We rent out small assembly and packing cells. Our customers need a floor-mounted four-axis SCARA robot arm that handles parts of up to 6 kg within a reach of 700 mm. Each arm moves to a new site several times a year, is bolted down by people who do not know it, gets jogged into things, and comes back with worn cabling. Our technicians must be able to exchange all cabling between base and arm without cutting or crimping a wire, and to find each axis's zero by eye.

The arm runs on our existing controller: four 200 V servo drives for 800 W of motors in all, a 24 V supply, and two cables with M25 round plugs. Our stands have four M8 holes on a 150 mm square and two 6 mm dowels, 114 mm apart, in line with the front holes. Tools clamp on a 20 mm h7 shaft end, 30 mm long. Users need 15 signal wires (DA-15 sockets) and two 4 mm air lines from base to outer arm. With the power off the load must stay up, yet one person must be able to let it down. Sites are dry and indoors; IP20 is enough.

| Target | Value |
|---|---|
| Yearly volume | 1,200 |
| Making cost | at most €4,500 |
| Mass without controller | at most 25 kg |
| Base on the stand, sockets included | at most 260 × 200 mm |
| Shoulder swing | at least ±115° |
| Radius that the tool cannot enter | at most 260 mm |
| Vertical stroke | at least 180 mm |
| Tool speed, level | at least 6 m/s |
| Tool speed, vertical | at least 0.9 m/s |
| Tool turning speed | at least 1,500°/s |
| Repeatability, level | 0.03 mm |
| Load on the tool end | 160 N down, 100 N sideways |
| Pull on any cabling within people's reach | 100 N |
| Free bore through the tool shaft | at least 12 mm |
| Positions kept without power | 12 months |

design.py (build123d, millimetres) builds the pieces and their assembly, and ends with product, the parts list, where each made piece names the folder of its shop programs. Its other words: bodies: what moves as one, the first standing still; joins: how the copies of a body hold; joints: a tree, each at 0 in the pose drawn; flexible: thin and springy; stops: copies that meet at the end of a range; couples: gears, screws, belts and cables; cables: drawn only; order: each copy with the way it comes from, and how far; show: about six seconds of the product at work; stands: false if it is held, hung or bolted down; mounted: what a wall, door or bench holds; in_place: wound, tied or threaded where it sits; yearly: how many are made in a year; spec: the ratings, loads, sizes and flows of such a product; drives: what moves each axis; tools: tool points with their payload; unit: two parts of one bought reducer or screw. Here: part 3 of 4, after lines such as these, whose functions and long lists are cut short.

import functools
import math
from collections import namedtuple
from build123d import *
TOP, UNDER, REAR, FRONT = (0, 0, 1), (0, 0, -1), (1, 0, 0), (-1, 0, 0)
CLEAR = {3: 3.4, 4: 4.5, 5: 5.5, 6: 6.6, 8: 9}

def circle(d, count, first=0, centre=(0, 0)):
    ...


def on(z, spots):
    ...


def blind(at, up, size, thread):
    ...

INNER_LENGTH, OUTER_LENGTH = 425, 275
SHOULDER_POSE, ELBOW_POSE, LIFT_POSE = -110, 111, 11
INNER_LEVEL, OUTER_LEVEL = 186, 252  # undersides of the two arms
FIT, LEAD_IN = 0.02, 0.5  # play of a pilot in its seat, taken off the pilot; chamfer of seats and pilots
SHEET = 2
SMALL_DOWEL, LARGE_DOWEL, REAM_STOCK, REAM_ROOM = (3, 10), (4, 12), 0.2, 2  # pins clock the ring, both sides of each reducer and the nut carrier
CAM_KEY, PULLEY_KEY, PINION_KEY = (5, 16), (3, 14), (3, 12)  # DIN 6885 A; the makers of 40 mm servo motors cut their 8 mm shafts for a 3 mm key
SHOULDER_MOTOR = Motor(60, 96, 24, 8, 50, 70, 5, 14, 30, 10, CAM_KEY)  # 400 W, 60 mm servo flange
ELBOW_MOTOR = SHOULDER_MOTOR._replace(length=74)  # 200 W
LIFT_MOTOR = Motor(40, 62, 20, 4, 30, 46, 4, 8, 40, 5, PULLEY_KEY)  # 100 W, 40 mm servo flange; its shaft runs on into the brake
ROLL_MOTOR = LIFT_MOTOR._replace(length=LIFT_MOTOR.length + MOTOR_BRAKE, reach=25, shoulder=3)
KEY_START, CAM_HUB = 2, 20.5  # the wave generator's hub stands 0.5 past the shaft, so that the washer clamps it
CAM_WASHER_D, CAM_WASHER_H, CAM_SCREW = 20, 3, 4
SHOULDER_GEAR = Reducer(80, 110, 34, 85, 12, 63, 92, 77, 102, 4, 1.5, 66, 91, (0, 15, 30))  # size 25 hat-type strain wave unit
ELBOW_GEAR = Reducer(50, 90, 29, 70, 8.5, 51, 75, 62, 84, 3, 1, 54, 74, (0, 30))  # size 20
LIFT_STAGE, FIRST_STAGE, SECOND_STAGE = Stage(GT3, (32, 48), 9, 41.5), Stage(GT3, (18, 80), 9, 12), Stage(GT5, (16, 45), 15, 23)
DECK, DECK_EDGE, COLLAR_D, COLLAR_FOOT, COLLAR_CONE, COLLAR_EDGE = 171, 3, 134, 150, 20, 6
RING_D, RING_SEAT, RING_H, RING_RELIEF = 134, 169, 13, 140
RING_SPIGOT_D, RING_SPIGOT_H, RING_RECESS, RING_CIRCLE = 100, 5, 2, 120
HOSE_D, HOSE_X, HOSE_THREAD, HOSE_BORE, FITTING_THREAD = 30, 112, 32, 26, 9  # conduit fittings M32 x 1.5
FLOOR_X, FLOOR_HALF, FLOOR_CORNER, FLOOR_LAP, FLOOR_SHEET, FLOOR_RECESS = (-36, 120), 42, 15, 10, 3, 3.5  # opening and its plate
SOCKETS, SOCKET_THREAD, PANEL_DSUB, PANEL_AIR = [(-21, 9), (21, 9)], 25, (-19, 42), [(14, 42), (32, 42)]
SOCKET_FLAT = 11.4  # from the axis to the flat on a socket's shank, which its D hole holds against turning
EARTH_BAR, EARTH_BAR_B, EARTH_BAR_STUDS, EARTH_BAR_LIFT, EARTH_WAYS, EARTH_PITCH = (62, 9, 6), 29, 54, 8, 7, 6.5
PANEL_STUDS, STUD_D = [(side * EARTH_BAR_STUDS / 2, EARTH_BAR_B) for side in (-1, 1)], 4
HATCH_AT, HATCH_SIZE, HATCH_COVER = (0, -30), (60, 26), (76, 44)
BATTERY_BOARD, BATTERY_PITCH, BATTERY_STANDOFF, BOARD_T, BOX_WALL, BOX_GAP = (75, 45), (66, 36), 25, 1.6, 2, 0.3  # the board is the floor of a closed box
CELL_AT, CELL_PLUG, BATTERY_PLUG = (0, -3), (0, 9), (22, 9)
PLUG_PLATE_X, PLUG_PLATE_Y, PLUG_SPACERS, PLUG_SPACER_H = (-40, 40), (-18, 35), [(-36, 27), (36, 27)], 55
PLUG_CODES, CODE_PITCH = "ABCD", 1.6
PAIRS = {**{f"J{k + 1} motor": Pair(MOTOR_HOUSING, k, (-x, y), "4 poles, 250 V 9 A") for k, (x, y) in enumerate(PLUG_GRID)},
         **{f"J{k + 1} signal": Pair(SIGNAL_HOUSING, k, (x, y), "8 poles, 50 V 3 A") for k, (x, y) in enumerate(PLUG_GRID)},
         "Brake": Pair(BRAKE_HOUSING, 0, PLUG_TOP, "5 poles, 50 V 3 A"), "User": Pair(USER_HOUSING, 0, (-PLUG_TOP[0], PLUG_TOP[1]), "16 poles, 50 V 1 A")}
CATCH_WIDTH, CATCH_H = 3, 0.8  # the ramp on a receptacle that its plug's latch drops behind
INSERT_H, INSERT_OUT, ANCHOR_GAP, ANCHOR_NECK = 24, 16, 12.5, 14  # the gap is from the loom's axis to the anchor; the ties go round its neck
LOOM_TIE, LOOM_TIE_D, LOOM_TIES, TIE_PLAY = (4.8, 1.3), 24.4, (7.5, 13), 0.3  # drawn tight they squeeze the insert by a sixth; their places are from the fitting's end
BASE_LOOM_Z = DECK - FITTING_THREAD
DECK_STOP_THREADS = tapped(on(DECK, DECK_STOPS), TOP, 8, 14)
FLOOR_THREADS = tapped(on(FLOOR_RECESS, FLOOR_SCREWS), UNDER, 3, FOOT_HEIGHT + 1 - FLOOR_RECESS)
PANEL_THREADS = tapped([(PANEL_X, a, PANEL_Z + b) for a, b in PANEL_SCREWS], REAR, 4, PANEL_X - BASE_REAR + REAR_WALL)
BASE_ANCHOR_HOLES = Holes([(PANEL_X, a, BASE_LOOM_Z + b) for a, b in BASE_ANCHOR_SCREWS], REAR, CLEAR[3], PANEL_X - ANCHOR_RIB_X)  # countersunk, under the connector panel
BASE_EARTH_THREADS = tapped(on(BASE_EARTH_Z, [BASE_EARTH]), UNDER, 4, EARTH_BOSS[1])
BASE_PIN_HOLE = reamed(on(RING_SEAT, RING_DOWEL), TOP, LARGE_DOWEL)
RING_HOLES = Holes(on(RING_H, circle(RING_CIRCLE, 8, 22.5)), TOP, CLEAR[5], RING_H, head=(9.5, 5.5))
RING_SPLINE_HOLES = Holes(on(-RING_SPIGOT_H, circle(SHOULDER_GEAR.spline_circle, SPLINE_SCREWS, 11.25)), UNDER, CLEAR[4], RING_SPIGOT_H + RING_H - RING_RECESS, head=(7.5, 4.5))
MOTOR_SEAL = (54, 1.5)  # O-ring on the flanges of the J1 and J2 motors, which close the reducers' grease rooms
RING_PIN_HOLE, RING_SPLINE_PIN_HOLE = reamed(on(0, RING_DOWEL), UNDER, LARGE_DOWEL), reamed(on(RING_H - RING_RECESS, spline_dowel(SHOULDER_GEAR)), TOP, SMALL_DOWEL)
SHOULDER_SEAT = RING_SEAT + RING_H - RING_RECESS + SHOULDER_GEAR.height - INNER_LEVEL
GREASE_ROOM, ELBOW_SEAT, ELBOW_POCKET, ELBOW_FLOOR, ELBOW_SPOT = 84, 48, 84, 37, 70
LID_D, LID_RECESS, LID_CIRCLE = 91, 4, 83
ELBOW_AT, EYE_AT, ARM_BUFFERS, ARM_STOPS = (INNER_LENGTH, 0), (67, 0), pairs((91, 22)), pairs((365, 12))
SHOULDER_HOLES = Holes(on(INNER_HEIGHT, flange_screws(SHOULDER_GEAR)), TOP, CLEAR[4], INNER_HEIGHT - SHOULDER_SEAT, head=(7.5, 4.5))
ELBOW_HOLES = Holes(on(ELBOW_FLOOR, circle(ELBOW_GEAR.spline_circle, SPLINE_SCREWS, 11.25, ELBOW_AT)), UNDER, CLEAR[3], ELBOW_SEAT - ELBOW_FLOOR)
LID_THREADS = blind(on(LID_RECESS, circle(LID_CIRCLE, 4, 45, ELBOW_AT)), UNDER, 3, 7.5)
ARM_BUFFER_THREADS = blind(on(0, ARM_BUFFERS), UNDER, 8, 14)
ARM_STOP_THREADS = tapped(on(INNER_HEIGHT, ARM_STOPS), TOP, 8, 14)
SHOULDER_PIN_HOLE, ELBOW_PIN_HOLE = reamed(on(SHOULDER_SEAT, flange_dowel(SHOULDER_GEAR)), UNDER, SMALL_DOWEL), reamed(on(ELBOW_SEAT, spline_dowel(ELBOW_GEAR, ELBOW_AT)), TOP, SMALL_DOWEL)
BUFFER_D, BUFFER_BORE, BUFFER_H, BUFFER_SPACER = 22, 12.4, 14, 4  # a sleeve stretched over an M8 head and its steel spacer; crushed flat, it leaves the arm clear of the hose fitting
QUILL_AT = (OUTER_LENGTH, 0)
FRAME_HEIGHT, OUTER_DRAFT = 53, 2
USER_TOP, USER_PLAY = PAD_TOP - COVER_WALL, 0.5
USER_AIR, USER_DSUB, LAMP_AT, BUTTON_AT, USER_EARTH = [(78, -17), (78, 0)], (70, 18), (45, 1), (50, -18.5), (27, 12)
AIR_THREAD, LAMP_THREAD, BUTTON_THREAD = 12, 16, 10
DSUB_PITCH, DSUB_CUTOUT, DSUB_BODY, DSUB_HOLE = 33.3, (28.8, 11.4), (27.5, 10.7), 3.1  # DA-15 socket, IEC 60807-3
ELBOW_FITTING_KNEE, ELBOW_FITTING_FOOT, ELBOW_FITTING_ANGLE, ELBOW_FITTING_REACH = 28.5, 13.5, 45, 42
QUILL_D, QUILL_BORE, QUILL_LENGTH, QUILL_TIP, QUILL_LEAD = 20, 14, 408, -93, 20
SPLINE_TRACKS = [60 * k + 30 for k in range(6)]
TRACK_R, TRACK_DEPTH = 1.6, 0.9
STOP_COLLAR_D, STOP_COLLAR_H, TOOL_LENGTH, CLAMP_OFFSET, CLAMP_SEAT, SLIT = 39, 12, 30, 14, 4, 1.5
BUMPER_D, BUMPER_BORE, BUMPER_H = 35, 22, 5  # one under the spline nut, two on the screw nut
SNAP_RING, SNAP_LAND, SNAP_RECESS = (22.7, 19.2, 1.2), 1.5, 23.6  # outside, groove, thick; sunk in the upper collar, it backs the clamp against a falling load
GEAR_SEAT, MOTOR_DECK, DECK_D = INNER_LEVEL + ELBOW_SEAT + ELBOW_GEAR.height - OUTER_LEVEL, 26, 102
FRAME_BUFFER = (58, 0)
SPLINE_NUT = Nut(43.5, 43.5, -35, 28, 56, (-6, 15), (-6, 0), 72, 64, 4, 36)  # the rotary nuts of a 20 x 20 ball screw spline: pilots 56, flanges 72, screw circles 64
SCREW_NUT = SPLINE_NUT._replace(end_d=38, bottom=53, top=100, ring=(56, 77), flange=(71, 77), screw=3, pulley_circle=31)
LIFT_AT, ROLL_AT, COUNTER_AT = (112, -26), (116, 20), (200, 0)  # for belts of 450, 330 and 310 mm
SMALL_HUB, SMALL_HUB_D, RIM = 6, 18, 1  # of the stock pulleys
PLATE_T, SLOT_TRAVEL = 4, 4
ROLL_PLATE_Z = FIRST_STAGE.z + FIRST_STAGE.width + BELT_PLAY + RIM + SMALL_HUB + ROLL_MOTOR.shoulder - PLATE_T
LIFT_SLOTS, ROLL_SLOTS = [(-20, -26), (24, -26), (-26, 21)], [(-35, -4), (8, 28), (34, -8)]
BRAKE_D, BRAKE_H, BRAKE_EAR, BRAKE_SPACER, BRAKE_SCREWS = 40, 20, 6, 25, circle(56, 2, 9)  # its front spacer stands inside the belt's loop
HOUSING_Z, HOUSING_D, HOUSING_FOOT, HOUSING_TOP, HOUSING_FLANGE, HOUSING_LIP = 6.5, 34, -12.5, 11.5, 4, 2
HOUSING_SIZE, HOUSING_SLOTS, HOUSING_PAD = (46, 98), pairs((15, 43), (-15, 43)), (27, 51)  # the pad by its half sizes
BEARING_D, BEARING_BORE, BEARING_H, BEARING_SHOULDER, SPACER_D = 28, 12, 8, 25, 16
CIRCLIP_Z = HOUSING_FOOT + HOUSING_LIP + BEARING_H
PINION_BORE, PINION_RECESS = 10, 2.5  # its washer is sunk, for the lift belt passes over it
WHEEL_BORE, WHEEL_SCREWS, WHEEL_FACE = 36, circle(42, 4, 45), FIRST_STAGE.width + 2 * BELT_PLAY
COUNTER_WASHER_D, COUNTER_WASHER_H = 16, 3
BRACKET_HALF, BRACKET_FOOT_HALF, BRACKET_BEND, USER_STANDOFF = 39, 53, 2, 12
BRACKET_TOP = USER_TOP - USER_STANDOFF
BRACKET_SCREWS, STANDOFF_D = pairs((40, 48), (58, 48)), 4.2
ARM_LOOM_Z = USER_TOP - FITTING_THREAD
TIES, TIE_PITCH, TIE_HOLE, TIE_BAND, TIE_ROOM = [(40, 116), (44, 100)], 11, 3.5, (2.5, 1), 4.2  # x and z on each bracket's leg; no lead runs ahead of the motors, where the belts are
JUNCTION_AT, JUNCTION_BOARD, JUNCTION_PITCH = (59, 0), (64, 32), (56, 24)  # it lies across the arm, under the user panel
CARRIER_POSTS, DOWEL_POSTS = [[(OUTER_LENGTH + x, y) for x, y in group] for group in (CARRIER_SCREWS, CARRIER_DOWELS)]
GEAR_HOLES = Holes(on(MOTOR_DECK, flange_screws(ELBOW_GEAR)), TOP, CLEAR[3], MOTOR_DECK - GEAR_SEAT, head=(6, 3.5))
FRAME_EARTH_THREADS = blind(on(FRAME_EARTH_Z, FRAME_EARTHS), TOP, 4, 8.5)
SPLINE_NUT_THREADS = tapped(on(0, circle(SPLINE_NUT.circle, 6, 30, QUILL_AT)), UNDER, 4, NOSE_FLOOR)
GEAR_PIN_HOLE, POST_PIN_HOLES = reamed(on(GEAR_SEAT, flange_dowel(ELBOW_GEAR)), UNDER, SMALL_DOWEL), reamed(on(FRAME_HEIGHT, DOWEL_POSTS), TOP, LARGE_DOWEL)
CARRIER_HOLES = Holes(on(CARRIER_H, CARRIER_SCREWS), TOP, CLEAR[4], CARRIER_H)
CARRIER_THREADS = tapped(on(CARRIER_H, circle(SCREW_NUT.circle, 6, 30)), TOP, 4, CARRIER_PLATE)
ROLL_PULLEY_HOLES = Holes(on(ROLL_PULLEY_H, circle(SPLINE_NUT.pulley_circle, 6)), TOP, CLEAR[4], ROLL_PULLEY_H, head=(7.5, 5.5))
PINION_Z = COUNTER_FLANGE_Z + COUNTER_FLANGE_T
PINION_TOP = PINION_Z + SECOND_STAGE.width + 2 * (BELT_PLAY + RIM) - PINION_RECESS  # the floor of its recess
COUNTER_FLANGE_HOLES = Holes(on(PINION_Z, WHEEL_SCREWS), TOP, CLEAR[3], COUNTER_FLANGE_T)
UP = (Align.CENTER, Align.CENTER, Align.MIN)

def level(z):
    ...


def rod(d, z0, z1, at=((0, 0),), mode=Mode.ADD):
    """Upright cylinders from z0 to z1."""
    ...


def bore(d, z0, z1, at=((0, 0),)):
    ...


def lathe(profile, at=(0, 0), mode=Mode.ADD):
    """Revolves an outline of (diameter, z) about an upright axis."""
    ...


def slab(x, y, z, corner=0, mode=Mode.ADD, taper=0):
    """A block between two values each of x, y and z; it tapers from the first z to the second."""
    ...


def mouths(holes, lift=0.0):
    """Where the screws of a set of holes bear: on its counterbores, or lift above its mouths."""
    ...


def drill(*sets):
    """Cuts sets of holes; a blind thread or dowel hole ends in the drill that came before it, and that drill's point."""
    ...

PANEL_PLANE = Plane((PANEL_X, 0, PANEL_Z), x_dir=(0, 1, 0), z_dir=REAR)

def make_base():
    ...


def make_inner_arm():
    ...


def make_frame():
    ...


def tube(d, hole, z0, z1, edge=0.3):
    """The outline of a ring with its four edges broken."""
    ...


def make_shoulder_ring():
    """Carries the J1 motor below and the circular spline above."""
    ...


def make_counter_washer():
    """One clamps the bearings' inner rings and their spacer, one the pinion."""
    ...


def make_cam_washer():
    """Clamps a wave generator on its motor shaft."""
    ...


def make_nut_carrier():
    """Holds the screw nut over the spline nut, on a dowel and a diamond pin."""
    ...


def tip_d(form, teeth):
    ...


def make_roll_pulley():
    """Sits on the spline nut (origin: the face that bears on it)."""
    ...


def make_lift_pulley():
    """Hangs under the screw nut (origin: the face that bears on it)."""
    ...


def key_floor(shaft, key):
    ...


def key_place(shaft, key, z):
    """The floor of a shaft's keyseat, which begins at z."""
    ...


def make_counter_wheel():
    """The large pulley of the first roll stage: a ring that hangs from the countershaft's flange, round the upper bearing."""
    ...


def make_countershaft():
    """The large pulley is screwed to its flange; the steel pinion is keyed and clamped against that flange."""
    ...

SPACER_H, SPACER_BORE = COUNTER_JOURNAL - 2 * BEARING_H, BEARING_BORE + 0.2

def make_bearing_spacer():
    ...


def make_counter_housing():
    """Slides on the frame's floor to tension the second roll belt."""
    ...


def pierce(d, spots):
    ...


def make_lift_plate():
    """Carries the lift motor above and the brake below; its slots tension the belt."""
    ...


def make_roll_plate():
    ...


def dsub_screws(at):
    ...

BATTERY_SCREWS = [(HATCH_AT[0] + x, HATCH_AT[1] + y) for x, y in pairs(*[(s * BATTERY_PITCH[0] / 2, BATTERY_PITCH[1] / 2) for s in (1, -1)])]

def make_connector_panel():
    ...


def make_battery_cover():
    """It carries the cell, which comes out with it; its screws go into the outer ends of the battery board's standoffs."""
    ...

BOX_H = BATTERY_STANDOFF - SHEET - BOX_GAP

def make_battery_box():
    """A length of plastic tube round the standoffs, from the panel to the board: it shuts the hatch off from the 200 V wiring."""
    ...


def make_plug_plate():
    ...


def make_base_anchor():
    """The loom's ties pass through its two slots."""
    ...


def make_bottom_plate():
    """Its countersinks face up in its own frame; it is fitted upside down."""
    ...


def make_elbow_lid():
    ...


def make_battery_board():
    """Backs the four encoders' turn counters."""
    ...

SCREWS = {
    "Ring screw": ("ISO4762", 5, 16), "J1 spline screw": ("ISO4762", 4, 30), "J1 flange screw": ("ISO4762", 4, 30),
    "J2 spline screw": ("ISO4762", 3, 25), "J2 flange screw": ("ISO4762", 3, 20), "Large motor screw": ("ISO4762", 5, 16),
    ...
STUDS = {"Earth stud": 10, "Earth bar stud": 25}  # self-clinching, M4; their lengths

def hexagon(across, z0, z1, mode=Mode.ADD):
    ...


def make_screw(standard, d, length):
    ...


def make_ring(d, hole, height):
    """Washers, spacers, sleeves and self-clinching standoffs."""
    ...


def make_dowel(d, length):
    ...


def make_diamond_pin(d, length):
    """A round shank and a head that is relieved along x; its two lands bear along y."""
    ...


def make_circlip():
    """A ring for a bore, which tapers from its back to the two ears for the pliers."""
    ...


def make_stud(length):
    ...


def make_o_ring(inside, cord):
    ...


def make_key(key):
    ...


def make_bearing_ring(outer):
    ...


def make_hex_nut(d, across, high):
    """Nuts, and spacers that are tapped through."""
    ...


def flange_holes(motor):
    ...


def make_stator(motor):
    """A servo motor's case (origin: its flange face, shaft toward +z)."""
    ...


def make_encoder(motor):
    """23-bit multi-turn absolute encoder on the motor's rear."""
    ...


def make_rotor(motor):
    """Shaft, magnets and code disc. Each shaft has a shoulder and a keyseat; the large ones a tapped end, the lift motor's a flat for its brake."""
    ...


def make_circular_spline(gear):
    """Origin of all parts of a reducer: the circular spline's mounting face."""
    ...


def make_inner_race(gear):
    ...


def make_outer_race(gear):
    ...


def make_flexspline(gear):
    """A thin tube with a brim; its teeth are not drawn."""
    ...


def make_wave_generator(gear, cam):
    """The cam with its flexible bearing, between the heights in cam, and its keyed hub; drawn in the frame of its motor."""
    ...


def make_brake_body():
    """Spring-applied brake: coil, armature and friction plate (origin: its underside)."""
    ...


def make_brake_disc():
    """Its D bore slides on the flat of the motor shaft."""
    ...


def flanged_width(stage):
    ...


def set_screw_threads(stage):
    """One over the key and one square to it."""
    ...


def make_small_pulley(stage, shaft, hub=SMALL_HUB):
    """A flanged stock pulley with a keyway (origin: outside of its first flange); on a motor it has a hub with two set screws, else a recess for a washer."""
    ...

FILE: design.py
def make_belt(stage, first, second):
    """The back of a timing belt round two pulleys; its teeth are not drawn."""
    with BuildPart() as belt:
        with BuildSketch():
            for grow, mode in ((stage.form.back, Mode.ADD), (0.02, Mode.SUBTRACT)):
                (a, ra), (b, rb) = [(Vector(at), tip_d(stage.form, n) / 2 + grow) for at, n in zip((first, second), stage.teeth)]
                way, lean = (b - a).normalized(), math.degrees(math.acos((ra - rb) / (b - a).length))
                left, right = way.rotate(Axis.Z, lean), way.rotate(Axis.Z, -lean)
                with BuildLine():
                    ThreePointArc(a + left * ra, a - way * ra, a + right * ra)
                    Line(a + right * ra, b + right * rb)
                    ThreePointArc(b + right * rb, b + way * rb, b + left * rb)
                    Line(b + left * rb, a + left * ra)
                make_face(mode=mode)
        extrude(amount=stage.width)
    return belt.part


TRACK_CIRCLE = QUILL_D + 2 * (TRACK_R - TRACK_DEPTH)


def make_quill():
    """Origin: the tool end. Two helical tracks for the screw nut, six straight ones for the spline nut, a flat for the tool."""
    first, turn = TOOL_LENGTH + STOP_COLLAR_H + 4, Helix(QUILL_LEAD, QUILL_LEAD, TRACK_CIRCLE / 2)
    with BuildPart(mode=Mode.PRIVATE) as track:
        with BuildSketch(Plane(turn @ 0, x_dir=REAR, z_dir=turn % 0)):
            Circle(TRACK_R - 0.2)
        sweep(path=turn, is_frenet=True)
    with BuildPart() as quill:
        lathe(tube(QUILL_D, QUILL_BORE, 0, QUILL_LENGTH, LEAD_IN))
        bore(2 * TRACK_R, 0, QUILL_LENGTH, circle(TRACK_CIRCLE, len(SPLINE_TRACKS), SPLINE_TRACKS[0]))
        slab((-QUILL_D, 0.5 - QUILL_D / 2), (-QUILL_D, QUILL_D), (5, 15), mode=Mode.SUBTRACT)
        lathe(tube(QUILL_D + 2, SNAP_RING[1], QUILL_LENGTH - SNAP_LAND - SNAP_RING[2], QUILL_LENGTH - SNAP_LAND, 0.05), mode=Mode.SUBTRACT)
        turns = (QUILL_LENGTH - STOP_COLLAR_H - first) // QUILL_LEAD
        for odd in (0, 1):
            with Locations(*[Location((0, 0, first + k * QUILL_LEAD), (0, 0, start)) for k in range(odd, turns, 2) for start in SPLINE_TRACKS[::3]]):
                add(track.part, mode=Mode.SUBTRACT)
    return quill.part


def pulley_threads(nut):
    spline = nut is SPLINE_NUT
    return blind(on(nut_levels(nut)[spline], circle(nut.pulley_circle, 6)), TOP if spline else UNDER, nut.screw, 9)


def nut_levels(nut):
    """Bottom, top and the outer ring's ends, from the flange face that bears on the arm."""
    return [z - nut.flange[nut is SPLINE_NUT] for z in (nut.bottom, nut.top, *nut.ring, *nut.flange)]


NUT_BALL, NUT_BALLS, NUT_GAP = 4, 20, 2.4  # each nut turns in two rows of balls


def ball_rows(nut):
    """The radius on which the balls run, and the heights of both rows."""
    _, _, low, high, *_ = nut_levels(nut)
    return (nut.d + NUT_GAP) / 2, (low + NUT_BALL, high - NUT_BALL)


def ball_tracks(nut):
    radius, rows = ball_rows(nut)
    with Locations(*[(0, 0, z) for z in rows]):
        Torus(radius, NUT_BALL / 2 + FIT, mode=Mode.SUBTRACT)


def make_nut(nut):
    """The turning part of a rotary nut."""
    bottom, top, low, high, *_ = nut_levels(nut)
    with BuildPart() as body:
        lathe(tube(nut.end_d - FIT, QUILL_D + 0.06, bottom, top, LEAD_IN))
        if nut.d > nut.end_d:
            lathe(tube(nut.d - FIT, nut.end_d - 2, low, high, LEAD_IN))
        ball_tracks(nut)
        drill(pulley_threads(nut))
        if nut is SPLINE_NUT:
            rod(2 * TRACK_R - 0.06, bottom + 3, top - 3, circle(TRACK_CIRCLE, len(SPLINE_TRACKS), SPLINE_TRACKS[0]))
    return body.part


def make_nut_balls(nut):
    """Both rows in their cage."""
    radius, rows = ball_rows(nut)
    with BuildPart() as cage:
        lathe(tube(2 * radius + 1.2, 2 * radius - 1.2, rows[0] - 3, rows[1] + 3, 0.2))
        with Locations(*[p for z in rows for p in on(z, circle(2 * radius, NUT_BALLS))]):
            Sphere(NUT_BALL / 2)
    return cage.part


def make_nut_ring(nut):
    _, _, low, high, *flange = nut_levels(nut)
    with BuildPart() as ring:
        lathe(tube(nut.seat - FIT, nut.d + 2 * NUT_GAP, low, high, LEAD_IN))
        lathe(tube(nut.flange_d, nut.seat - 2, *flange))
        ball_tracks(nut)
        bore(CLEAR[4], *flange, circle(nut.circle, 6, 30))
    return ring.part


# ================================================================ bought: fittings and electrical parts (origin: the face that bears on the panel)
STRAIGHT_NUT_D, FITTING_NUT_D, FITTING_H = 44, 46, 36


def make_straight_fitting():
    with BuildPart() as fitting:
        hexagon(42, 0, 14)
        rod(STRAIGHT_NUT_D, 14, FITTING_H)
        fillet(fitting.edges().group_by(Axis.Z)[-1], 3.5)
        rod(HOSE_THREAD, -FITTING_THREAD, 0)
        bore(HOSE_BORE, -FITTING_THREAD, FITTING_H)
        bore(HOSE_D + 0.4, 16, FITTING_H)
    return fitting.part


KNEE = Plane((0, 0, ELBOW_FITTING_KNEE), x_dir=(0, 1, 0), z_dir=Vector(TOP).rotate(Axis.Y, -ELBOW_FITTING_ANGLE))

def make_elbow_fitting():
    """A 45 degree conduit elbow that leans toward the arm's rear, with a clip-on back."""
    nut, foot, knee = ELBOW_FITTING_REACH - 18, ELBOW_FITTING_FOOT, ELBOW_FITTING_KNEE
    with BuildPart() as fitting:
        lathe([(0, -FITTING_THREAD), (HOSE_THREAD, -FITTING_THREAD), (HOSE_THREAD, 0), (41, 0), (41, foot), (35, foot + 3), (33, foot + 3), (33, knee), (0, knee)])
        with Locations(KNEE):
            Sphere(16.8)
        with BuildPart(mode=Mode.PRIVATE) as mouth:
            lathe([(0, 0), (33, 0), (33, nut - 8), (41, nut - 7), (41, nut - 3), (FITTING_NUT_D - 2, nut - 2), (FITTING_NUT_D, nut), (FITTING_NUT_D, ELBOW_FITTING_REACH - 3), (FITTING_NUT_D - 6, ELBOW_FITTING_REACH), (0, ELBOW_FITTING_REACH)])
        add(KNEE * mouth.part)
        with BuildSketch(Plane.XZ):
            with BuildLine():
                back = RadiusArc((21, foot + 4), (8, knee + 14), -32)
                Polyline(back @ 1, (-2, knee + 14), (-2, foot + 4), back @ 0)
            make_face()
        extrude(amount=12, both=True)
        bore(HOSE_BORE, -FITTING_THREAD, ELBOW_FITTING_KNEE)
        with Locations(KNEE):
            Sphere(HOSE_BORE / 2 + 0.5, mode=Mode.SUBTRACT)
            Cylinder(HOSE_BORE / 2, ELBOW_FITTING_REACH, align=UP, mode=Mode.SUBTRACT)
        with Locations(KNEE.offset(nut)):
            Cylinder(HOSE_D / 2 + 0.2, ELBOW_FITTING_REACH, align=UP, mode=Mode.SUBTRACT)
    return fitting.part


LANES, LANE_D = [*circle(17, 9, 20), (2.7, 0), (-2.7, 0)], (4, 4, 4, 4, 5, 5, 5, 5, 2.5, 4, 4)  # the harness across the hose


def make_cable_insert():
    """Closes the foot of a conduit fitting, and hands the squeeze of the ties on to each cable and tube. Each hole is slit open, so that the insert goes round leads that have their plugs on."""
    with BuildPart() as insert:
        with BuildSketch():
            Circle(HOSE_BORE / 2 + 0.4)
            for lane, d in zip(LANES, LANE_D):
                pierce(d, [lane])
            for lane, rim in [*((lane, Vector(lane) * 2) for lane in LANES[:-2]), (LANES[-2], LANES[0]), (LANES[-1], LANES[4])]:
                SlotCenterPoint((Vector(lane) + Vector(rim)) / 2, lane, 0.2, mode=Mode.SUBTRACT)
        extrude(amount=INSERT_H)
    return insert.part


RECEPTACLE_BACK, RECEPTACLE_MOUTH, PLUG_BACK, PLUG_WALL, PLUG_PLAY = 12, 8, 16, 1, 0.1
CATCH_Z, LATCH_T, LATCH_ROOT, CODE_RIB = 5, 1, 12, (0.8, 1)


def make_receptacle(pair):
    """A crimp housing that snaps into the plug plate (origin: the plate's face toward the plug); its contacts lie deep inside and are not drawn."""
    x, y = pair.size[0] / 2, pair.size[1] / 2
    with BuildPart() as housing:
        slab((-x, x), (-y, y), (-RECEPTACLE_BACK, RECEPTACLE_MOUTH))
        slab((-x - 1.5, x + 1.5), (-y, y), (-SHEET - 1.5, -SHEET))
        with BuildSketch(Plane.XZ):
            Polygon((-x - 0.6, 0), (x + 0.6, 0), (x, 3), (-x, 3), align=None)
        extrude(amount=2, both=True)
        with BuildSketch(Plane.YZ):
            Polygon((y, CATCH_Z), (y + CATCH_H, CATCH_Z), (y, RECEPTACLE_MOUTH), align=None)
        extrude(amount=CATCH_WIDTH / 2, both=True)
        add(plug_nose(pair, -RECEPTACLE_MOUTH / 2), mode=Mode.SUBTRACT)
    return housing.part


def plug_nose(pair, tip, play=0.0):
    """The groove along its underside is its key: the rib of any other receptacle stops it at the mouth."""
    wide, high = [side - 2 * PLUG_WALL - play for side in pair.size]
    with BuildPart(mode=Mode.PRIVATE) as nose:
        with BuildSketch(level(tip)):
            Rectangle(wide, high)
            with Locations(((pair.code - (len(PLUG_CODES) - 1) / 2) * CODE_PITCH, -high / 2)):
                Rectangle(CODE_RIB[0] + play, 2 * CODE_RIB[1], mode=Mode.SUBTRACT)
        extrude(amount=RECEPTACLE_MOUTH - tip)
    return nose.part


def make_plug(pair):
    """Its latch rocks on a post: the barb rides over the receptacle's catch, and a finger on the tail lifts it off again."""
    x, y = pair.size[0] / 2, pair.size[1] / 2
    barb, under, hook = y + 0.2, y + CATCH_H + 0.2, CATCH_Z - PLUG_PLAY
    with BuildPart() as housing:
        slab((-x, x), (-y, y), (RECEPTACLE_MOUTH, PLUG_BACK), 0.5)
        add(plug_nose(pair, 0, PLUG_PLAY))
        with BuildSketch(Plane.YZ):
            Polygon((barb, hook), (under, hook - 2), (under + LATCH_T, hook - 2), (under + LATCH_T, PLUG_BACK + 2), (under, PLUG_BACK + 2), (under, LATCH_ROOT + LATCH_T),
                    (y, LATCH_ROOT + LATCH_T), (y, LATCH_ROOT), (under, LATCH_ROOT), (under, hook), align=None)
        extrude(amount=CATCH_WIDTH / 2 + 0.5, both=True)
    return housing.part


def make_loom_tie():
    """Round the insert and the anchor's neck, which lies toward x (origin: the loom's axis)."""
    (wide, thick), r, corner = LOOM_TIE, LOOM_TIE_D / 2, Vector(ANCHOR_GAP + SHEET, ANCHOR_NECK / 2)
    touch = (corner.normalized() * r).rotate(Axis.Z, math.degrees(math.acos(r / corner.length)))
    with BuildPart() as tie:
        with BuildSketch():
            with BuildLine():
                Polyline(touch, corner, (corner.X, -corner.Y), (touch.X, -touch.Y))
                ThreePointArc(touch, (-r, 0), (touch.X, -touch.Y))
            inside = make_face()
            offset(amount=thick)
            add(inside, mode=Mode.SUBTRACT)
        extrude(amount=wide / 2, both=True)
        with PolarLocations(r + thick + 2, 1, 135):  # its head
            Box(5, 6, 6)
    return tie.part


def make_cable_tie():
    """Through two holes of a bracket's leg (origin: that leg's inner face) and round the leads beside it."""
    wide, thick = TIE_BAND
    x = (TIE_PITCH - thick) / 2
    with BuildPart() as tie:
        slab((-x - thick, x + thick), (-SHEET - thick, TIE_ROOM + thick), (-wide / 2, wide / 2), 2 * thick)
        slab((-2, 2), (-SHEET - 3.5, -SHEET), (-2, 2), 0.5)
        slab((-x, x), (-SHEET, TIE_ROOM), (-2, 2), thick, Mode.SUBTRACT)
    return tie.part


LOCKNUTS = {"Hose locknut": (HOSE_THREAD, 1.5, 38, 6), "Socket locknut": (SOCKET_THREAD, 1.5, 30, 4), "Air locknut": (AIR_THREAD, 1, 14, 3),
            "Lamp locknut": (LAMP_THREAD, 1, 20, 4), "Button locknut": (BUTTON_THREAD, 0.75, 12, 2.5)}  # thread, pitch, across flats, high
PANEL_THREAD_LENGTH = 11


def make_locknut(thread, pitch, across, high):
    with BuildPart() as nut:
        hexagon(across, -high, 0)
        bore(thread, -high, 0)
    return nut.part


def make_socket():
    """Circular jam-nut receptacle with a flat on its shank, a keyed shell and crimp contacts that stand on its insert, inside the shell; both are drawn with the same pins."""
    with BuildPart() as socket:
        lathe([(0, -PANEL_THREAD_LENGTH), (SOCKET_THREAD, -PANEL_THREAD_LENGTH), (SOCKET_THREAD, 0), (32, 0), (32, 3), (27, 3), (27, 16), (22, 16), (22, 5), (0, 5)])
        slab((-SOCKET_THREAD, SOCKET_THREAD), (-SOCKET_THREAD, -SOCKET_FLAT), (-PANEL_THREAD_LENGTH, 0), mode=Mode.SUBTRACT)
        slab((-1, 1), (9.5, 12), (5, 15))
        rod(1.5, 5, 13, circle(16, 10) + circle(8, 6))
    return socket.part


def make_air_coupling():
    """Bulkhead push-in union for 4 mm tube."""
    with BuildPart() as union:
        hexagon(14, 0, 6)
        lathe([(0, -PANEL_THREAD_LENGTH), (AIR_THREAD, -PANEL_THREAD_LENGTH), (AIR_THREAD, 0), (10, 0), (10, 8), (7, 8), (7, 9), (11, 9), (11, 10.5), (0, 10.5)])
        bore(4.1, -PANEL_THREAD_LENGTH, 10.5)
    return union.part


DSUB_FLANGE, DSUB_SHELL, DSUB_BACK = 1, 6, 7
JACK_THREAD, JACK_PITCH, JACK_FLATS, JACK_STUD, JACK_NUT = 2.85, 0.635, 4.75, 6.5, 1.6  # 4-40 UNC


def make_dsub():
    with BuildPart() as socket:
        slab((-19.6, 19.6), (-6.25, 6.25), (0, DSUB_FLANGE), 1.5)
        slab(*[(-side / 2, side / 2) for side in DSUB_BODY], (-DSUB_BACK, 0), 2)
        with BuildSketch(level(DSUB_FLANGE)) as shell:
            Trapezoid(25.5, 7.9, 80)
            fillet(shell.vertices(), 2)
        extrude(amount=DSUB_SHELL)
        bore(1, 2, DSUB_FLANGE + DSUB_SHELL, [(2.77 * (k - (count - 1) / 2), y) for count, y in ((8, -1.42), (7, 1.42)) for k in range(count)])
        bore(DSUB_HOLE, 0, DSUB_FLANGE, dsub_screws((0, 0)))
    return socket.part


def make_jack_post():
    """Holds the socket, and takes a jack screw of the user's plug."""
    with BuildPart() as jack:
        hexagon(JACK_FLATS, 0, DSUB_SHELL)
        rod(JACK_THREAD, -JACK_STUD, 0)
        bore(JACK_THREAD, 1.5, DSUB_SHELL)
    return jack.part


def make_lamp():
    with BuildPart() as lamp:
        with BuildSketch(Plane.XZ):
            with BuildLine():
                dome = TangentArc((0, 15), (11.5, 5), tangent=(1, 0))
                Polyline(dome @ 1, (11.5, 0), (LAMP_THREAD / 2, 0), (LAMP_THREAD / 2, -PANEL_THREAD_LENGTH), (0, -PANEL_THREAD_LENGTH), dome @ 0)
            make_face()
        revolve(axis=Axis.Z)
    return lamp.part


def make_button():
    with BuildPart() as button:
        lathe([(0, -PANEL_THREAD_LENGTH), (BUTTON_THREAD, -PANEL_THREAD_LENGTH), (BUTTON_THREAD, 0), (13, 0), (13, 5), (11, 6), (9, 6), (9, 8.5), (8, 9), (0, 9)])
    return button.part


CELL_D, CELL_LENGTH, CELL_AXIS = 14.3, 50.3, 9


def make_cell_holder():
    """An adhesive clip round the middle of the cell, which lies along x."""
    with BuildPart() as holder:
        slab((-8, 8), (-8.3, 8.3), (0, CELL_AXIS + 4), 1)
        with Locations((0, 0, CELL_AXIS)):
            Cylinder(CELL_D / 2, CELL_LENGTH, rotation=(0, 90, 0), mode=Mode.SUBTRACT)
        slab((-CELL_LENGTH / 2, CELL_LENGTH / 2), (0.4 - CELL_D / 2, CELL_D / 2 - 0.4), (CELL_AXIS, 20), mode=Mode.SUBTRACT)
    return holder.part


def make_cell():
    """Sleeved, with welded leads that end in a keyed plug."""
    with BuildPart() as cell:
        lathe([(0, 0), (CELL_D - 0.8, 0), (CELL_D, 0.5), (CELL_D, 48.6), (CELL_D - 0.8, 49.1), (5.1, 49.1), (5.1, CELL_LENGTH), (0, CELL_LENGTH)])
    return cell.part


LUG_T, LUG_BARREL, STAR_WASHER = 0.8, (8, 9), (8, 4.3, 0.5)  # a toothed washer lies on the bare metal of each earth point, drawn flat


TERMINALS = [((k - EARTH_WAYS // 2) * EARTH_PITCH, -1) for k in range(EARTH_WAYS)]


def make_earth_bar():
    """A brass bar with a hole and a clamp screw for each conductor; the screws look up, and are drawn as one with it."""
    long, high, thick = EARTH_BAR
    with BuildPart() as bar:
        Box(long, high, thick, align=UP)
        with Locations(*[(x, high / 2, thick / 2) for x, _ in TERMINALS]):
            Cylinder(2.7, 2.5, rotation=(-90, 0, 0), align=UP)
        bore(4, 0, thick, TERMINALS)
        bore(CLEAR[4], 0, thick, [(x, 0) for x, _ in PANEL_STUDS])
    return bar.part


def make_earth_lug():
    with BuildPart() as lug:
        rod(8, 0, LUG_T)
        slab((0, 13), (-2, 2), (0, LUG_T))
        slab((7, 13), (-2, 2), (0, 3.5))
        bore(4.3, 0, LUG_T)
    return lug.part


def make_angled_lug():
    """Its barrel stands square to the face that it lies on."""
    reach, high = LUG_BARREL
    with BuildPart() as lug:
        rod(8, 0, LUG_T)
        slab((0, reach), (-2, 2), (0, LUG_T))
        slab((reach - 2, reach + 2), (-2, 2), (0, high))
        bore(4.3, 0, LUG_T)
    return lug.part


FLIP = Rot(180, 0, 0)
INNER = Pos(0, 0, INNER_LEVEL) * Rot(0, 0, 180 + SHOULDER_POSE)
OUTER = INNER * Pos(INNER_LENGTH, 0, OUTER_LEVEL - INNER_LEVEL) * Rot(0, 0, ELBOW_POSE)
NOSE, QUILL = OUTER * Pos(*QUILL_AT), OUTER * Pos(*QUILL_AT, QUILL_TIP)
RING = Pos(0, 0, RING_SEAT)
J1_FIXED, J1_OUTPUT = RING * Pos(0, 0, RING_H - RING_RECESS), INNER * Pos(0, 0, SHOULDER_SEAT - SHOULDER_GEAR.height)
J2_FIXED, J2_OUTPUT = INNER * Pos(*ELBOW_AT, ELBOW_SEAT), OUTER * Pos(0, 0, GEAR_SEAT - ELBOW_GEAR.height)
J1_MOTOR, J2_MOTOR = RING * Pos(0, 0, -RING_SPIGOT_H), OUTER * Pos(0, 0, MOTOR_DECK) * FLIP
J1_GAP, J2_GAP = RING_SPIGOT_H + RING_H - RING_RECESS, MOTOR_DECK - GEAR_SEAT + ELBOW_GEAR.height  # motor flange to the circular spline's face
LIFT_PLATE, ROLL_PLATE = OUTER * Pos(*LIFT_AT, FRAME_HEIGHT), OUTER * Pos(*ROLL_AT, ROLL_PLATE_Z)
J3_MOTOR, J4_MOTOR = [plate * Pos(0, 0, PLATE_T) * Rot(0, 180, 0) for plate in (LIFT_PLATE, ROLL_PLATE)]
J3_PULLEY = J3_MOTOR * Pos(0, 0, LIFT_MOTOR.shoulder)
J4_PULLEY = J4_MOTOR * Pos(0, 0, ROLL_MOTOR.shoulder + SMALL_HUB + flanged_width(FIRST_STAGE)) * FLIP
BRAKE = LIFT_PLATE * Pos(0, 0, -BRAKE_SPACER - BRAKE_H)
HOUSING = OUTER * Pos(*COUNTER_AT, HOUSING_Z)
COUNTER = HOUSING * Pos(0, 0, HOUSING_FOOT + HOUSING_LIP)
COUNTER_ENDS = [COUNTER * Pos(0, 0, PINION_TOP), COUNTER * FLIP]
CARRIER, TOP_NUT = NOSE * Pos(0, 0, FRAME_HEIGHT), NOSE * Pos(0, 0, SCREW_NUT.flange[0])
ROLL_PULLEY, LIFT_PULLEY = NOSE * Pos(0, 0, SPLINE_NUT.top), NOSE * Pos(0, 0, SCREW_NUT.bottom) * FLIP
COLLARS = [QUILL * Pos(0, 0, z) for z in (TOOL_LENGTH, QUILL_LENGTH - STOP_COLLAR_H)]
BRACKET, USER_PANEL, JUNCTION = OUTER * Pos(0, 0, FRAME_HEIGHT), OUTER * Pos(0, 0, USER_TOP - SHEET), OUTER * Pos(*JUNCTION_AT, FRAME_HEIGHT) * Rot(0, 0, -90)
PANEL = Location(PANEL_PLANE)
USER_FACE, PANEL_FACE, PLUG_PLATE = USER_PANEL * Pos(0, 0, SHEET), PANEL * Pos(0, 0, SHEET), PANEL * Pos(0, 0, -PLUG_SPACER_H - SHEET)
INWARD = Rot(0, 180, 0)
PLUGS = {name: PLUG_PLATE * Pos(*pair.at) * INWARD for name, pair in PAIRS.items()}
HATCH = PANEL_FACE * Pos(*HATCH_AT)
BATTERY, CLIP = HATCH * Pos(0, 0, -BATTERY_STANDOFF - BOARD_T), HATCH * Pos(*CELL_AT) * FLIP
BUFFERS = [*[INNER * p for p in mouths(ARM_BUFFER_THREADS)], OUTER * Pos(*FRAME_BUFFER) * FLIP]
BUMPERS = [NOSE * Pos(0, 0, z) for z in (SPLINE_NUT.bottom - BUMPER_H, SCREW_NUT.top, SCREW_NUT.top + BUMPER_H)]
EARTH_SEATS = [Pos(*BASE_EARTH_THREADS.at[0]) * FLIP * Rot(0, 0, -90), *[OUTER * Pos(*at) * Rot(0, 0, -math.copysign(90, at[1])) for at in FRAME_EARTH_THREADS.at]]
BAR_STUDS, USER_STUD, ON_WASHER = [PANEL * Pos(*at) * INWARD for at in PANEL_STUDS], USER_PANEL * Pos(*USER_EARTH) * FLIP * Rot(0, 0, -90), Pos(0, 0, STAR_WASHER[2])
BASE_LUG, LEFT_LUG, RIGHT_LUG, STUD_LUG = [place * ON_WASHER for place in (*EARTH_SEATS, USER_STUD)]
BAR = PANEL * Pos(0, EARTH_BAR_B) * INWARD * ON_WASHER * Pos(0, 0, EARTH_BAR_LIFT)
BASE_ANCHOR, ARM_ANCHOR = Location(Plane((HOSE_X + ANCHOR_GAP, 0, BASE_LOOM_Z), x_dir=(0, 1, 0), z_dir=REAR)), OUTER * Pos(0, 0, BRACKET_TOP)
LOOM_ENDS = [Pos(HOSE_X, 0, BASE_LOOM_Z), OUTER * Pos(0, 0, ARM_LOOM_Z) * Rot(0, 0, 180)]
LOOM_TIE_PLACES = [end * Pos(0, 0, -drop) * turn for end in LOOM_ENDS for drop, turn in zip(LOOM_TIES, (Location(), FLIP))]
TIE_PLACES = [OUTER * Pos(x, side * (BRACKET_HALF - SHEET), z) * Rot(0, 0, 90 + 90 * side) for side in (1, -1) for x, z in TIES]
SLOTS = [*[HOUSING * Pos(x, y, HOUSING_FLANGE) for x, y in HOUSING_SLOTS], *[ROLL_PLATE * Pos(x, y, PLATE_T) for x, y in ROLL_SLOTS], *[LIFT_PLATE * Pos(x, y, PLATE_T) for x, y in LIFT_SLOTS]]
AIR_COUPLINGS = [*[PANEL_FACE * Pos(*p) for p in PANEL_AIR], *[USER_FACE * Pos(*p) for p in USER_AIR]]
DSUBS = [PANEL_FACE * Pos(*PANEL_DSUB), USER_FACE * Pos(*USER_DSUB)]
BEHIND, WASHER_T = Pos(0, 0, -SHEET), 0.8


def screws(name, *places):
    return [place * make_screw(*SCREWS[name]) for place in places]


def into(frame, holes, lift=0.0):
    return [frame * place for place in mouths(holes, lift)]


def spots(frame, points, z, turn=Location()):
    return [frame * Pos(x, y, z) * turn for x, y in points]


def set_screw_places(pulley, stage):
    """One tip bears on the key, the other on the shaft."""
    tips = (key_floor(LIFT_MOTOR.shaft, PULLEY_KEY) + PULLEY_KEY[0], LIFT_MOTOR.shaft / 2)
    return [into(pulley, holes, tip + SCREWS["Pulley set screw"][2] - SMALL_HUB_D / 2)[0] for holes, tip in zip(set_screw_threads(stage), tips)]


def motor_key_place(frame, motor):
    return frame * Location(key_place(motor.shaft, motor.key, motor.shoulder + KEY_START))


def diamond_pins(pin, *seats):
    """seats: a frame, its holes, of which the last takes the pin, and the axis of the pilot or dowel that the pin's relief looks toward."""
    planes = [(frame, Plane(holes.at[-1], x_dir=Vector(mate) - Vector(holes.at[-1][:2]), z_dir=holes.up)) for frame, holes, mate in seats]
    return many(make_diamond_pin(*pin), [frame * Location(plane.offset(-pin[1] / 2)) for frame, plane in planes])


def many(piece, places):
    return [place * piece for place in places]


def point(frame, x=0.0, y=0.0, z=0.0):
    return (frame * Pos(x, y, z)).position


def way(frame, x, y, z):
    return point(frame, x, y, z) - point(frame)


def arm(x, y, z, *direction):
    return ("outer arm", point(OUTER, x, y, z), *([way(OUTER, *direction)] if direction else []))


MOUTH = USER_FACE * Location(KNEE)
# The hose is 920 long from mouth to mouth: with the elbow folded right in, and bent no tighter than three diameters
ARCH = [("base", (HOSE_X, 0, DECK + FITTING_H), TOP), ("base", (115, -19, 336), (0.15, -0.22, 0.96)), ("inner arm", (329, 196, 597), (0.36, 0.84, 0.41)),
        ("inner arm", (306, 354, 606), (-0.56, 0.74, -0.37)), ("outer arm", point(MOUTH, 0, 0, ELBOW_FITTING_REACH), way(MOUTH, *UNDER))]
THROUGH = [("base", (HOSE_X, 0, BASE_LOOM_Z - INSERT_OUT), TOP), *ARCH, ("outer arm", point(MOUTH, 0, 0, 12), way(MOUTH, *UNDER)),
           arm(0, 0, USER_TOP + ELBOW_FITTING_KNEE - 12, *UNDER), arm(0, 0, ARM_LOOM_Z - INSERT_OUT, *UNDER)]


def bundle_sections():
    """The planes in which the cables lie side by side, carried without twist from one fitting to the other."""
    across, sections = Vector(REAR), []
    for _, at, direction in THROUGH:
        along = Vector(direction).normalized()
        across = (across - along * along.dot(across)).normalized()
        sections.append(Location(Plane(at, x_dir=across, z_dir=along)))
    return sections


BUNDLE = bundle_sections()

if __name__ == "__main__":
    assembly = Compound(children=[
        Location() * make_base(),  # Base-1
        Pos(0, 0, FLOOR_RECESS) * FLIP * make_bottom_plate(),  # Bottom plate-1
        *screws("Floor screw", *into(Location(), FLOOR_THREADS, FLOOR_SHEET)),  # Floor screw
        Pos(HOSE_X, 0, DECK) * make_straight_fitting(),  # Straight fitting-1
        *screws("Stop screw", *mouths(DECK_STOP_THREADS), *into(INNER, ARM_STOP_THREADS)),  # Stop screw
        PANEL * make_connector_panel(),  # Connector panel-1
        *screws("Panel screw", *mouths(PANEL_THREADS, SHEET)),  # Panel screw
        PANEL_FACE * Pos(*SOCKETS[0]) * make_socket(),  # Power socket-1
        PANEL_FACE * Pos(*SOCKETS[1]) * make_socket(),  # Signal socket-1
        *many(make_locknut(*LOCKNUTS["Socket locknut"]), spots(PANEL, SOCKETS, 0)),  # Socket locknut
        *many(make_air_coupling(), AIR_COUPLINGS),  # Air coupling
        *many(make_locknut(*LOCKNUTS["Air locknut"]), [p * BEHIND for p in AIR_COUPLINGS]),  # Air locknut
        *many(make_dsub(), DSUBS),  # User socket
        *many(make_jack_post(), [p for dsub in DSUBS for p in spots(dsub, dsub_screws((0, 0)), DSUB_FLANGE)]),  # Jack post
        *many(make_hex_nut(JACK_THREAD, JACK_FLATS, JACK_NUT), [p for dsub in DSUBS for p in spots(dsub, dsub_screws((0, 0)), -SHEET, FLIP)]),  # Jack nut
        *many(make_hex_nut(4, 7, PLUG_SPACER_H), spots(PLUG_PLATE, PLUG_SPACERS, SHEET)),  # Plug plate spacer
        PLUG_PLATE * make_plug_plate(),  # Plug plate-1
        *screws("Plug plate screw", *spots(PANEL_FACE, PLUG_SPACERS, 0), *spots(PLUG_PLATE, PLUG_SPACERS, 0, FLIP)),  # Plug plate screw
        PLUGS["J1 motor"] * make_receptacle(PAIRS["J1 motor"]),  # J1 motor receptacle-1
        PLUGS["J2 motor"] * make_receptacle(PAIRS["J2 motor"]),  # J2 motor receptacle-1
        PLUGS["J3 motor"] * make_receptacle(PAIRS["J3 motor"]),  # J3 motor receptacle-1
        PLUGS["J4 motor"] * make_receptacle(PAIRS["J4 motor"]),  # J4 motor receptacle-1
        PLUGS["J1 signal"] * make_receptacle(PAIRS["J1 signal"]),  # J1 signal receptacle-1
        PLUGS["J2 signal"] * make_receptacle(PAIRS["J2 signal"]),  # J2 signal receptacle-1
        PLUGS["J3 signal"] * make_receptacle(PAIRS["J3 signal"]),  # J3 signal receptacle-1
        PLUGS["J4 signal"] * make_receptacle(PAIRS["J4 signal"]),  # J4 signal receptacle-1
        PLUGS["Brake"] * make_receptacle(PAIRS["Brake"]),  # Brake receptacle-1
        PLUGS["User"] * make_receptacle(PAIRS["User"]),  # User receptacle-1
        PLUGS["J1 motor"] * make_plug(PAIRS["J1 motor"]),  # J1 motor plug-1
        PLUGS["J2 motor"] * make_plug(PAIRS["J2 motor"]),  # J2 motor plug-1
        PLUGS["J3 motor"] * make_plug(PAIRS["J3 motor"]),  # J3 motor plug-1
        PLUGS["J4 motor"] * make_plug(PAIRS["J4 motor"]),  # J4 motor plug-1
        PLUGS["J1 signal"] * make_plug(PAIRS["J1 signal"]),  # J1 signal plug-1
        PLUGS["J2 signal"] * make_plug(PAIRS["J2 signal"]),  # J2 signal plug-1
        PLUGS["J3 signal"] * make_plug(PAIRS["J3 signal"]),  # J3 signal plug-1
        PLUGS["J4 signal"] * make_plug(PAIRS["J4 signal"]),  # J4 signal plug-1
        PLUGS["Brake"] * make_plug(PAIRS["Brake"]),  # Brake plug-1
        PLUGS["User"] * make_plug(PAIRS["User"]),  # User plug-1
        PANEL * Pos(*HATCH_AT, -BOX_H) * make_battery_box(),  # Battery box-1
        *many(make_ring(STANDOFF_D, 3, BATTERY_STANDOFF), spots(PANEL_FACE, BATTERY_SCREWS, 0, FLIP)),  # Battery standoff
        BATTERY * make_battery_board(),  # Battery board-1
        *screws("Board screw", *spots(PANEL_FACE, BATTERY_SCREWS, -BATTERY_STANDOFF - BOARD_T, FLIP)),  # Board screw
        CLIP * make_cell_holder(),  # Cell holder-1
        CLIP * Pos(-CELL_LENGTH / 2, 0, CELL_AXIS) * Rot(0, 90, 0) * make_cell(),  # Backup cell-1
        HATCH * make_battery_cover(),  # Battery cover-1
        *screws("Hatch screw", *spots(PANEL_FACE, BATTERY_SCREWS, SHEET)),  # Hatch screw
        *many(make_ring(*STAR_WASHER), [*EARTH_SEATS, USER_STUD, *BAR_STUDS]),  # Toothed washer
        BASE_LUG * make_earth_lug(),  # Earth lug-1
        *many(make_angled_lug(), [LEFT_LUG, RIGHT_LUG, STUD_LUG]),  # Angled earth lug
        *screws("Earth screw", *[lug * Pos(0, 0, LUG_T) for lug in (BASE_LUG, LEFT_LUG, RIGHT_LUG)]),  # Earth screw
        USER_STUD * BEHIND * make_stud(STUDS["Earth stud"]),  # Earth stud-1
        *many(make_stud(STUDS["Earth bar stud"]), [stud * BEHIND for stud in BAR_STUDS]),  # Earth bar stud
        *many(make_hex_nut(STUD_D, 7, EARTH_BAR_LIFT), [stud * ON_WASHER for stud in BAR_STUDS]),  # Earth bar spacer
        BAR * make_earth_bar(),  # Earth bar-1
        *many(make_hex_nut(STUD_D, 7, 3.2), [*[stud * ON_WASHER * Pos(0, 0, EARTH_BAR_LIFT + EARTH_BAR[2]) for stud in BAR_STUDS], STUD_LUG * Pos(0, 0, LUG_T)]),  # Earth nut
        BASE_ANCHOR * make_base_anchor(),  # Base loom anchor-1
        *screws("Base anchor screw", *mouths(BASE_ANCHOR_HOLES)),  # Base anchor screw

        RING * make_shoulder_ring(),  # Shoulder ring-1
        *screws("Ring screw", *into(RING, RING_HOLES)),  # Ring screw
        into(OUTER, POST_PIN_HOLES, -LARGE_DOWEL[1] / 2)[0] * make_dowel(*LARGE_DOWEL),  # Large dowel-1
        *diamond_pins(LARGE_DOWEL, (Location(), BASE_PIN_HOLE, (0, 0)), (OUTER, POST_PIN_HOLES, DOWEL_POSTS[0])),  # Large diamond pin
        *diamond_pins(SMALL_DOWEL, (RING, RING_SPLINE_PIN_HOLE, (0, 0)), (INNER, SHOULDER_PIN_HOLE, (0, 0)), (INNER, ELBOW_PIN_HOLE, ELBOW_AT), (OUTER, GEAR_PIN_HOLE, (0, 0))),  # Small diamond pin
        J1_MOTOR * Pos(0, 0, 0.375 * MOTOR_SEAL[1]) * make_o_ring(*MOTOR_SEAL),  # J1 motor O-ring-1
        J1_MOTOR * make_stator(SHOULDER_MOTOR),  # J1 stator-1
        J1_MOTOR * make_rotor(SHOULDER_MOTOR),  # J1 rotor-1
        J1_MOTOR * make_encoder(SHOULDER_MOTOR),  # J1 encoder-1
        J1_FIXED * make_circular_spline(SHOULDER_GEAR),  # J1 circular spline-1
        J1_FIXED * make_inner_race(SHOULDER_GEAR),  # J1 inner race-1
        J1_OUTPUT * make_outer_race(SHOULDER_GEAR),  # J1 outer race-1
        J1_OUTPUT * make_flexspline(SHOULDER_GEAR),  # J1 flexspline-1
        J1_MOTOR * make_wave_generator(SHOULDER_GEAR, (J1_GAP + 1.5, J1_GAP + SHOULDER_GEAR.spline_h - 1)),  # J1 wave generator-1
        J1_FIXED * Pos(0, 0, 0.375 * SHOULDER_GEAR.cord) * make_o_ring(SHOULDER_GEAR.spline_ring, SHOULDER_GEAR.cord),  # J1 spline O-ring-1
        J1_OUTPUT * Pos(0, 0, SHOULDER_GEAR.height - 0.375 * SHOULDER_GEAR.cord) * make_o_ring(SHOULDER_GEAR.flange_ring, SHOULDER_GEAR.cord),  # J1 flange O-ring-1
        *screws("J1 spline screw", *into(RING, RING_SPLINE_HOLES)),  # J1 spline screw
        *screws("J1 flange screw", *into(INNER, SHOULDER_HOLES)),  # J1 flange screw

        INNER * make_inner_arm(),  # Inner arm-1
        *many(make_ring(13, 8.4, BUFFER_SPACER), BUFFERS),  # Buffer spacer
        *many(make_ring(BUFFER_D, BUFFER_BORE, BUFFER_H), BUFFERS),  # Stop buffer

        *screws("Buffer screw", *[p * Pos(0, 0, BUFFER_SPACER) for p in BUFFERS]),  # Buffer screw
        INNER * Pos(*ELBOW_AT, LID_RECESS - SHEET) * make_elbow_lid(),  # Elbow lid-1
        *screws("Lid screw", *into(INNER, LID_THREADS, SHEET)),  # Lid screw

        J2_MOTOR * Pos(0, 0, 0.375 * MOTOR_SEAL[1]) * make_o_ring(*MOTOR_SEAL),  # J2 motor O-ring-1
        J2_MOTOR * make_stator(ELBOW_MOTOR),  # J2 stator-1
        J2_MOTOR * make_rotor(ELBOW_MOTOR),  # J2 rotor-1
        J2_MOTOR * make_encoder(ELBOW_MOTOR),  # J2 encoder-1
        J2_FIXED * make_circular_spline(ELBOW_GEAR),  # J2 circular spline-1
        J2_FIXED * make_inner_race(ELBOW_GEAR),  # J2 inner race-1
        J2_OUTPUT * make_outer_race(ELBOW_GEAR),  # J2 outer race-1
        J2_OUTPUT * make_flexspline(ELBOW_GEAR),  # J2 flexspline-1
        J2_MOTOR * make_wave_generator(ELBOW_GEAR, (J2_GAP - 1.5, J2_GAP - ELBOW_GEAR.spline_h + 1)),  # J2 wave generator-1
        J2_FIXED * Pos(0, 0, 0.375 * ELBOW_GEAR.cord) * make_o_ring(ELBOW_GEAR.spline_ring, ELBOW_GEAR.cord),  # J2 spline O-ring-1
        J2_OUTPUT * Pos(0, 0, ELBOW_GEAR.height - 0.375 * ELBOW_GEAR.cord) * make_o_ring(ELBOW_GEAR.flange_ring, ELBOW_GEAR.cord),  # J2 flange O-ring-1
        *screws("J2 spline screw", *into(INNER, ELBOW_HOLES)),  # J2 spline screw
        *screws("J2 flange screw", *into(OUTER, GEAR_HOLES)),  # J2 flange screw
        *screws("Large motor screw", *[p for motor in (J1_MOTOR, J2_MOTOR) for p in spots(motor, flange_holes(ELBOW_MOTOR), -ELBOW_MOTOR.flange, FLIP)]),  # Large motor screw
        *many(make_key(CAM_KEY), [motor_key_place(motor, ELBOW_MOTOR) for motor in (J1_MOTOR, J2_MOTOR)]),  # Cam key
        *many(make_cam_washer(), [motor * Pos(0, 0, ELBOW_MOTOR.shoulder + CAM_HUB) for motor in (J1_MOTOR, J2_MOTOR)]),  # Cam washer
        *screws("Cam screw", *[motor * Pos(0, 0, ELBOW_MOTOR.shoulder + CAM_HUB + CAM_WASHER_H) for motor in (J1_MOTOR, J2_MOTOR)]),  # Cam screw

        OUTER * make_frame(),  # Outer arm frame-1
        NOSE * make_nut(SPLINE_NUT),  # Spline nut-1
        NOSE * make_nut_balls(SPLINE_NUT),  # Spline nut bearing-1
        NOSE * make_nut_ring(SPLINE_NUT),  # Spline nut ring-1
        *screws("Spline nut screw", *into(OUTER, SPLINE_NUT_THREADS, -SPLINE_NUT.flange[0])),  # Spline nut screw
        ROLL_PULLEY * make_roll_pulley(),  # Roll pulley-1
        *screws("Roll pulley screw", *into(ROLL_PULLEY, ROLL_PULLEY_HOLES)),  # Roll pulley screw
        HOUSING * make_counter_housing(),  # Countershaft housing-1
        COUNTER * make_countershaft(),  # Countershaft-1
        *many(make_bearing_ring(True), [COUNTER * Pos(0, 0, z) for z in (0, BEARING_H + SPACER_H)]),  # Bearing outer ring
        *many(make_bearing_ring(False), [COUNTER * Pos(0, 0, z) for z in (0, BEARING_H + SPACER_H)]),  # Bearing inner ring
        HOUSING * Pos(0, 0, CIRCLIP_Z) * make_circlip(),  # Bearing circlip-1
        COUNTER * Pos(0, 0, BEARING_H) * make_bearing_spacer(),  # Bearing spacer-1
        *many(make_key(PULLEY_KEY), [motor_key_place(J4_MOTOR, ROLL_MOTOR), motor_key_place(J3_MOTOR, LIFT_MOTOR)]),  # Pulley key
        COUNTER * Location(key_place(PINION_BORE, PINION_KEY, PINION_Z + KEY_START)) * make_key(PINION_KEY),  # Countershaft key-1
        COUNTER * Pos(0, 0, PINION_Z - WHEEL_FACE) * make_counter_wheel(),  # Countershaft pulley-1
        *screws("Wheel screw", *into(COUNTER, COUNTER_FLANGE_HOLES)),  # Wheel screw
        COUNTER * Pos(0, 0, PINION_Z) * make_small_pulley(SECOND_STAGE, PINION_BORE, 0),  # Countershaft pinion-1
        *many(make_counter_washer(), COUNTER_ENDS),  # Countershaft washer
        *screws("Countershaft screw", *[end * Pos(0, 0, COUNTER_WASHER_H) for end in COUNTER_ENDS]),  # Countershaft screw
        ROLL_PLATE * make_roll_plate(),  # Roll motor plate-1
        J4_MOTOR * make_stator(ROLL_MOTOR),  # J4 stator-1
        J4_MOTOR * make_rotor(ROLL_MOTOR),  # J4 rotor-1
        J4_MOTOR * make_encoder(ROLL_MOTOR),  # J4 encoder-1
        J4_PULLEY * make_small_pulley(FIRST_STAGE, ROLL_MOTOR.shaft),  # Roll motor pulley-1
        OUTER * Pos(0, 0, FIRST_STAGE.z) * make_belt(FIRST_STAGE, ROLL_AT, COUNTER_AT),  # First roll belt-1
        OUTER * Pos(0, 0, SECOND_STAGE.z) * make_belt(SECOND_STAGE, COUNTER_AT, QUILL_AT),  # Second roll belt-1

        LIFT_PLATE * make_lift_plate(),  # Lift motor plate-1
        J3_MOTOR * make_stator(LIFT_MOTOR),  # J3 stator-1
        J3_MOTOR * make_rotor(LIFT_MOTOR),  # J3 rotor-1
        J3_MOTOR * make_encoder(LIFT_MOTOR),  # J3 encoder-1
        J3_PULLEY * make_small_pulley(LIFT_STAGE, LIFT_MOTOR.shaft),  # Lift motor pulley-1
        BRAKE * make_brake_body(),  # Lift brake-1
        BRAKE * Rot(0, 0, 180) * make_brake_disc(),  # Brake disc-1
        *many(make_ring(7, 3.2, BRAKE_SPACER), spots(BRAKE, BRAKE_SCREWS, BRAKE_H)),  # Brake spacer
        *screws("Brake screw", *spots(BRAKE, BRAKE_SCREWS, BRAKE_H - BRAKE_EAR, FLIP)),  # Brake screw
        *screws("Small motor screw", *[p for motor in (J4_MOTOR, J3_MOTOR) for p in spots(motor, flange_holes(ROLL_MOTOR), -ROLL_MOTOR.flange, FLIP)]),  # Small motor screw
        *screws("Pulley set screw", *set_screw_places(J4_PULLEY, FIRST_STAGE), *set_screw_places(J3_PULLEY, LIFT_STAGE)),  # Pulley set screw
        *many(make_ring(9, 4.3, WASHER_T), SLOTS),  # Slot washer
        *screws("Housing screw", *[p * Pos(0, 0, WASHER_T) for p in SLOTS[:4]]),  # Housing screw
        *screws("Slot screw", *[p * Pos(0, 0, WASHER_T) for p in SLOTS[4:]]),  # Slot screw
        OUTER * Pos(0, 0, LIFT_STAGE.z) * make_belt(LIFT_STAGE, LIFT_AT, QUILL_AT),  # Lift belt-1
        CARRIER * make_nut_carrier(),  # Nut carrier-1
        *screws("Carrier screw", *into(CARRIER, CARRIER_HOLES)),  # Carrier screw
        TOP_NUT * make_nut(SCREW_NUT),  # Screw nut-1
        TOP_NUT * make_nut_balls(SCREW_NUT),  # Screw nut bearing-1
        TOP_NUT * make_nut_ring(SCREW_NUT),  # Screw nut ring-1
        *screws("Screw nut screw", *into(CARRIER, CARRIER_THREADS, SCREW_NUT.flange[1] - SCREW_NUT.flange[0])),  # Screw nut screw
        LIFT_PULLEY * make_lift_pulley(),  # Lift pulley-1
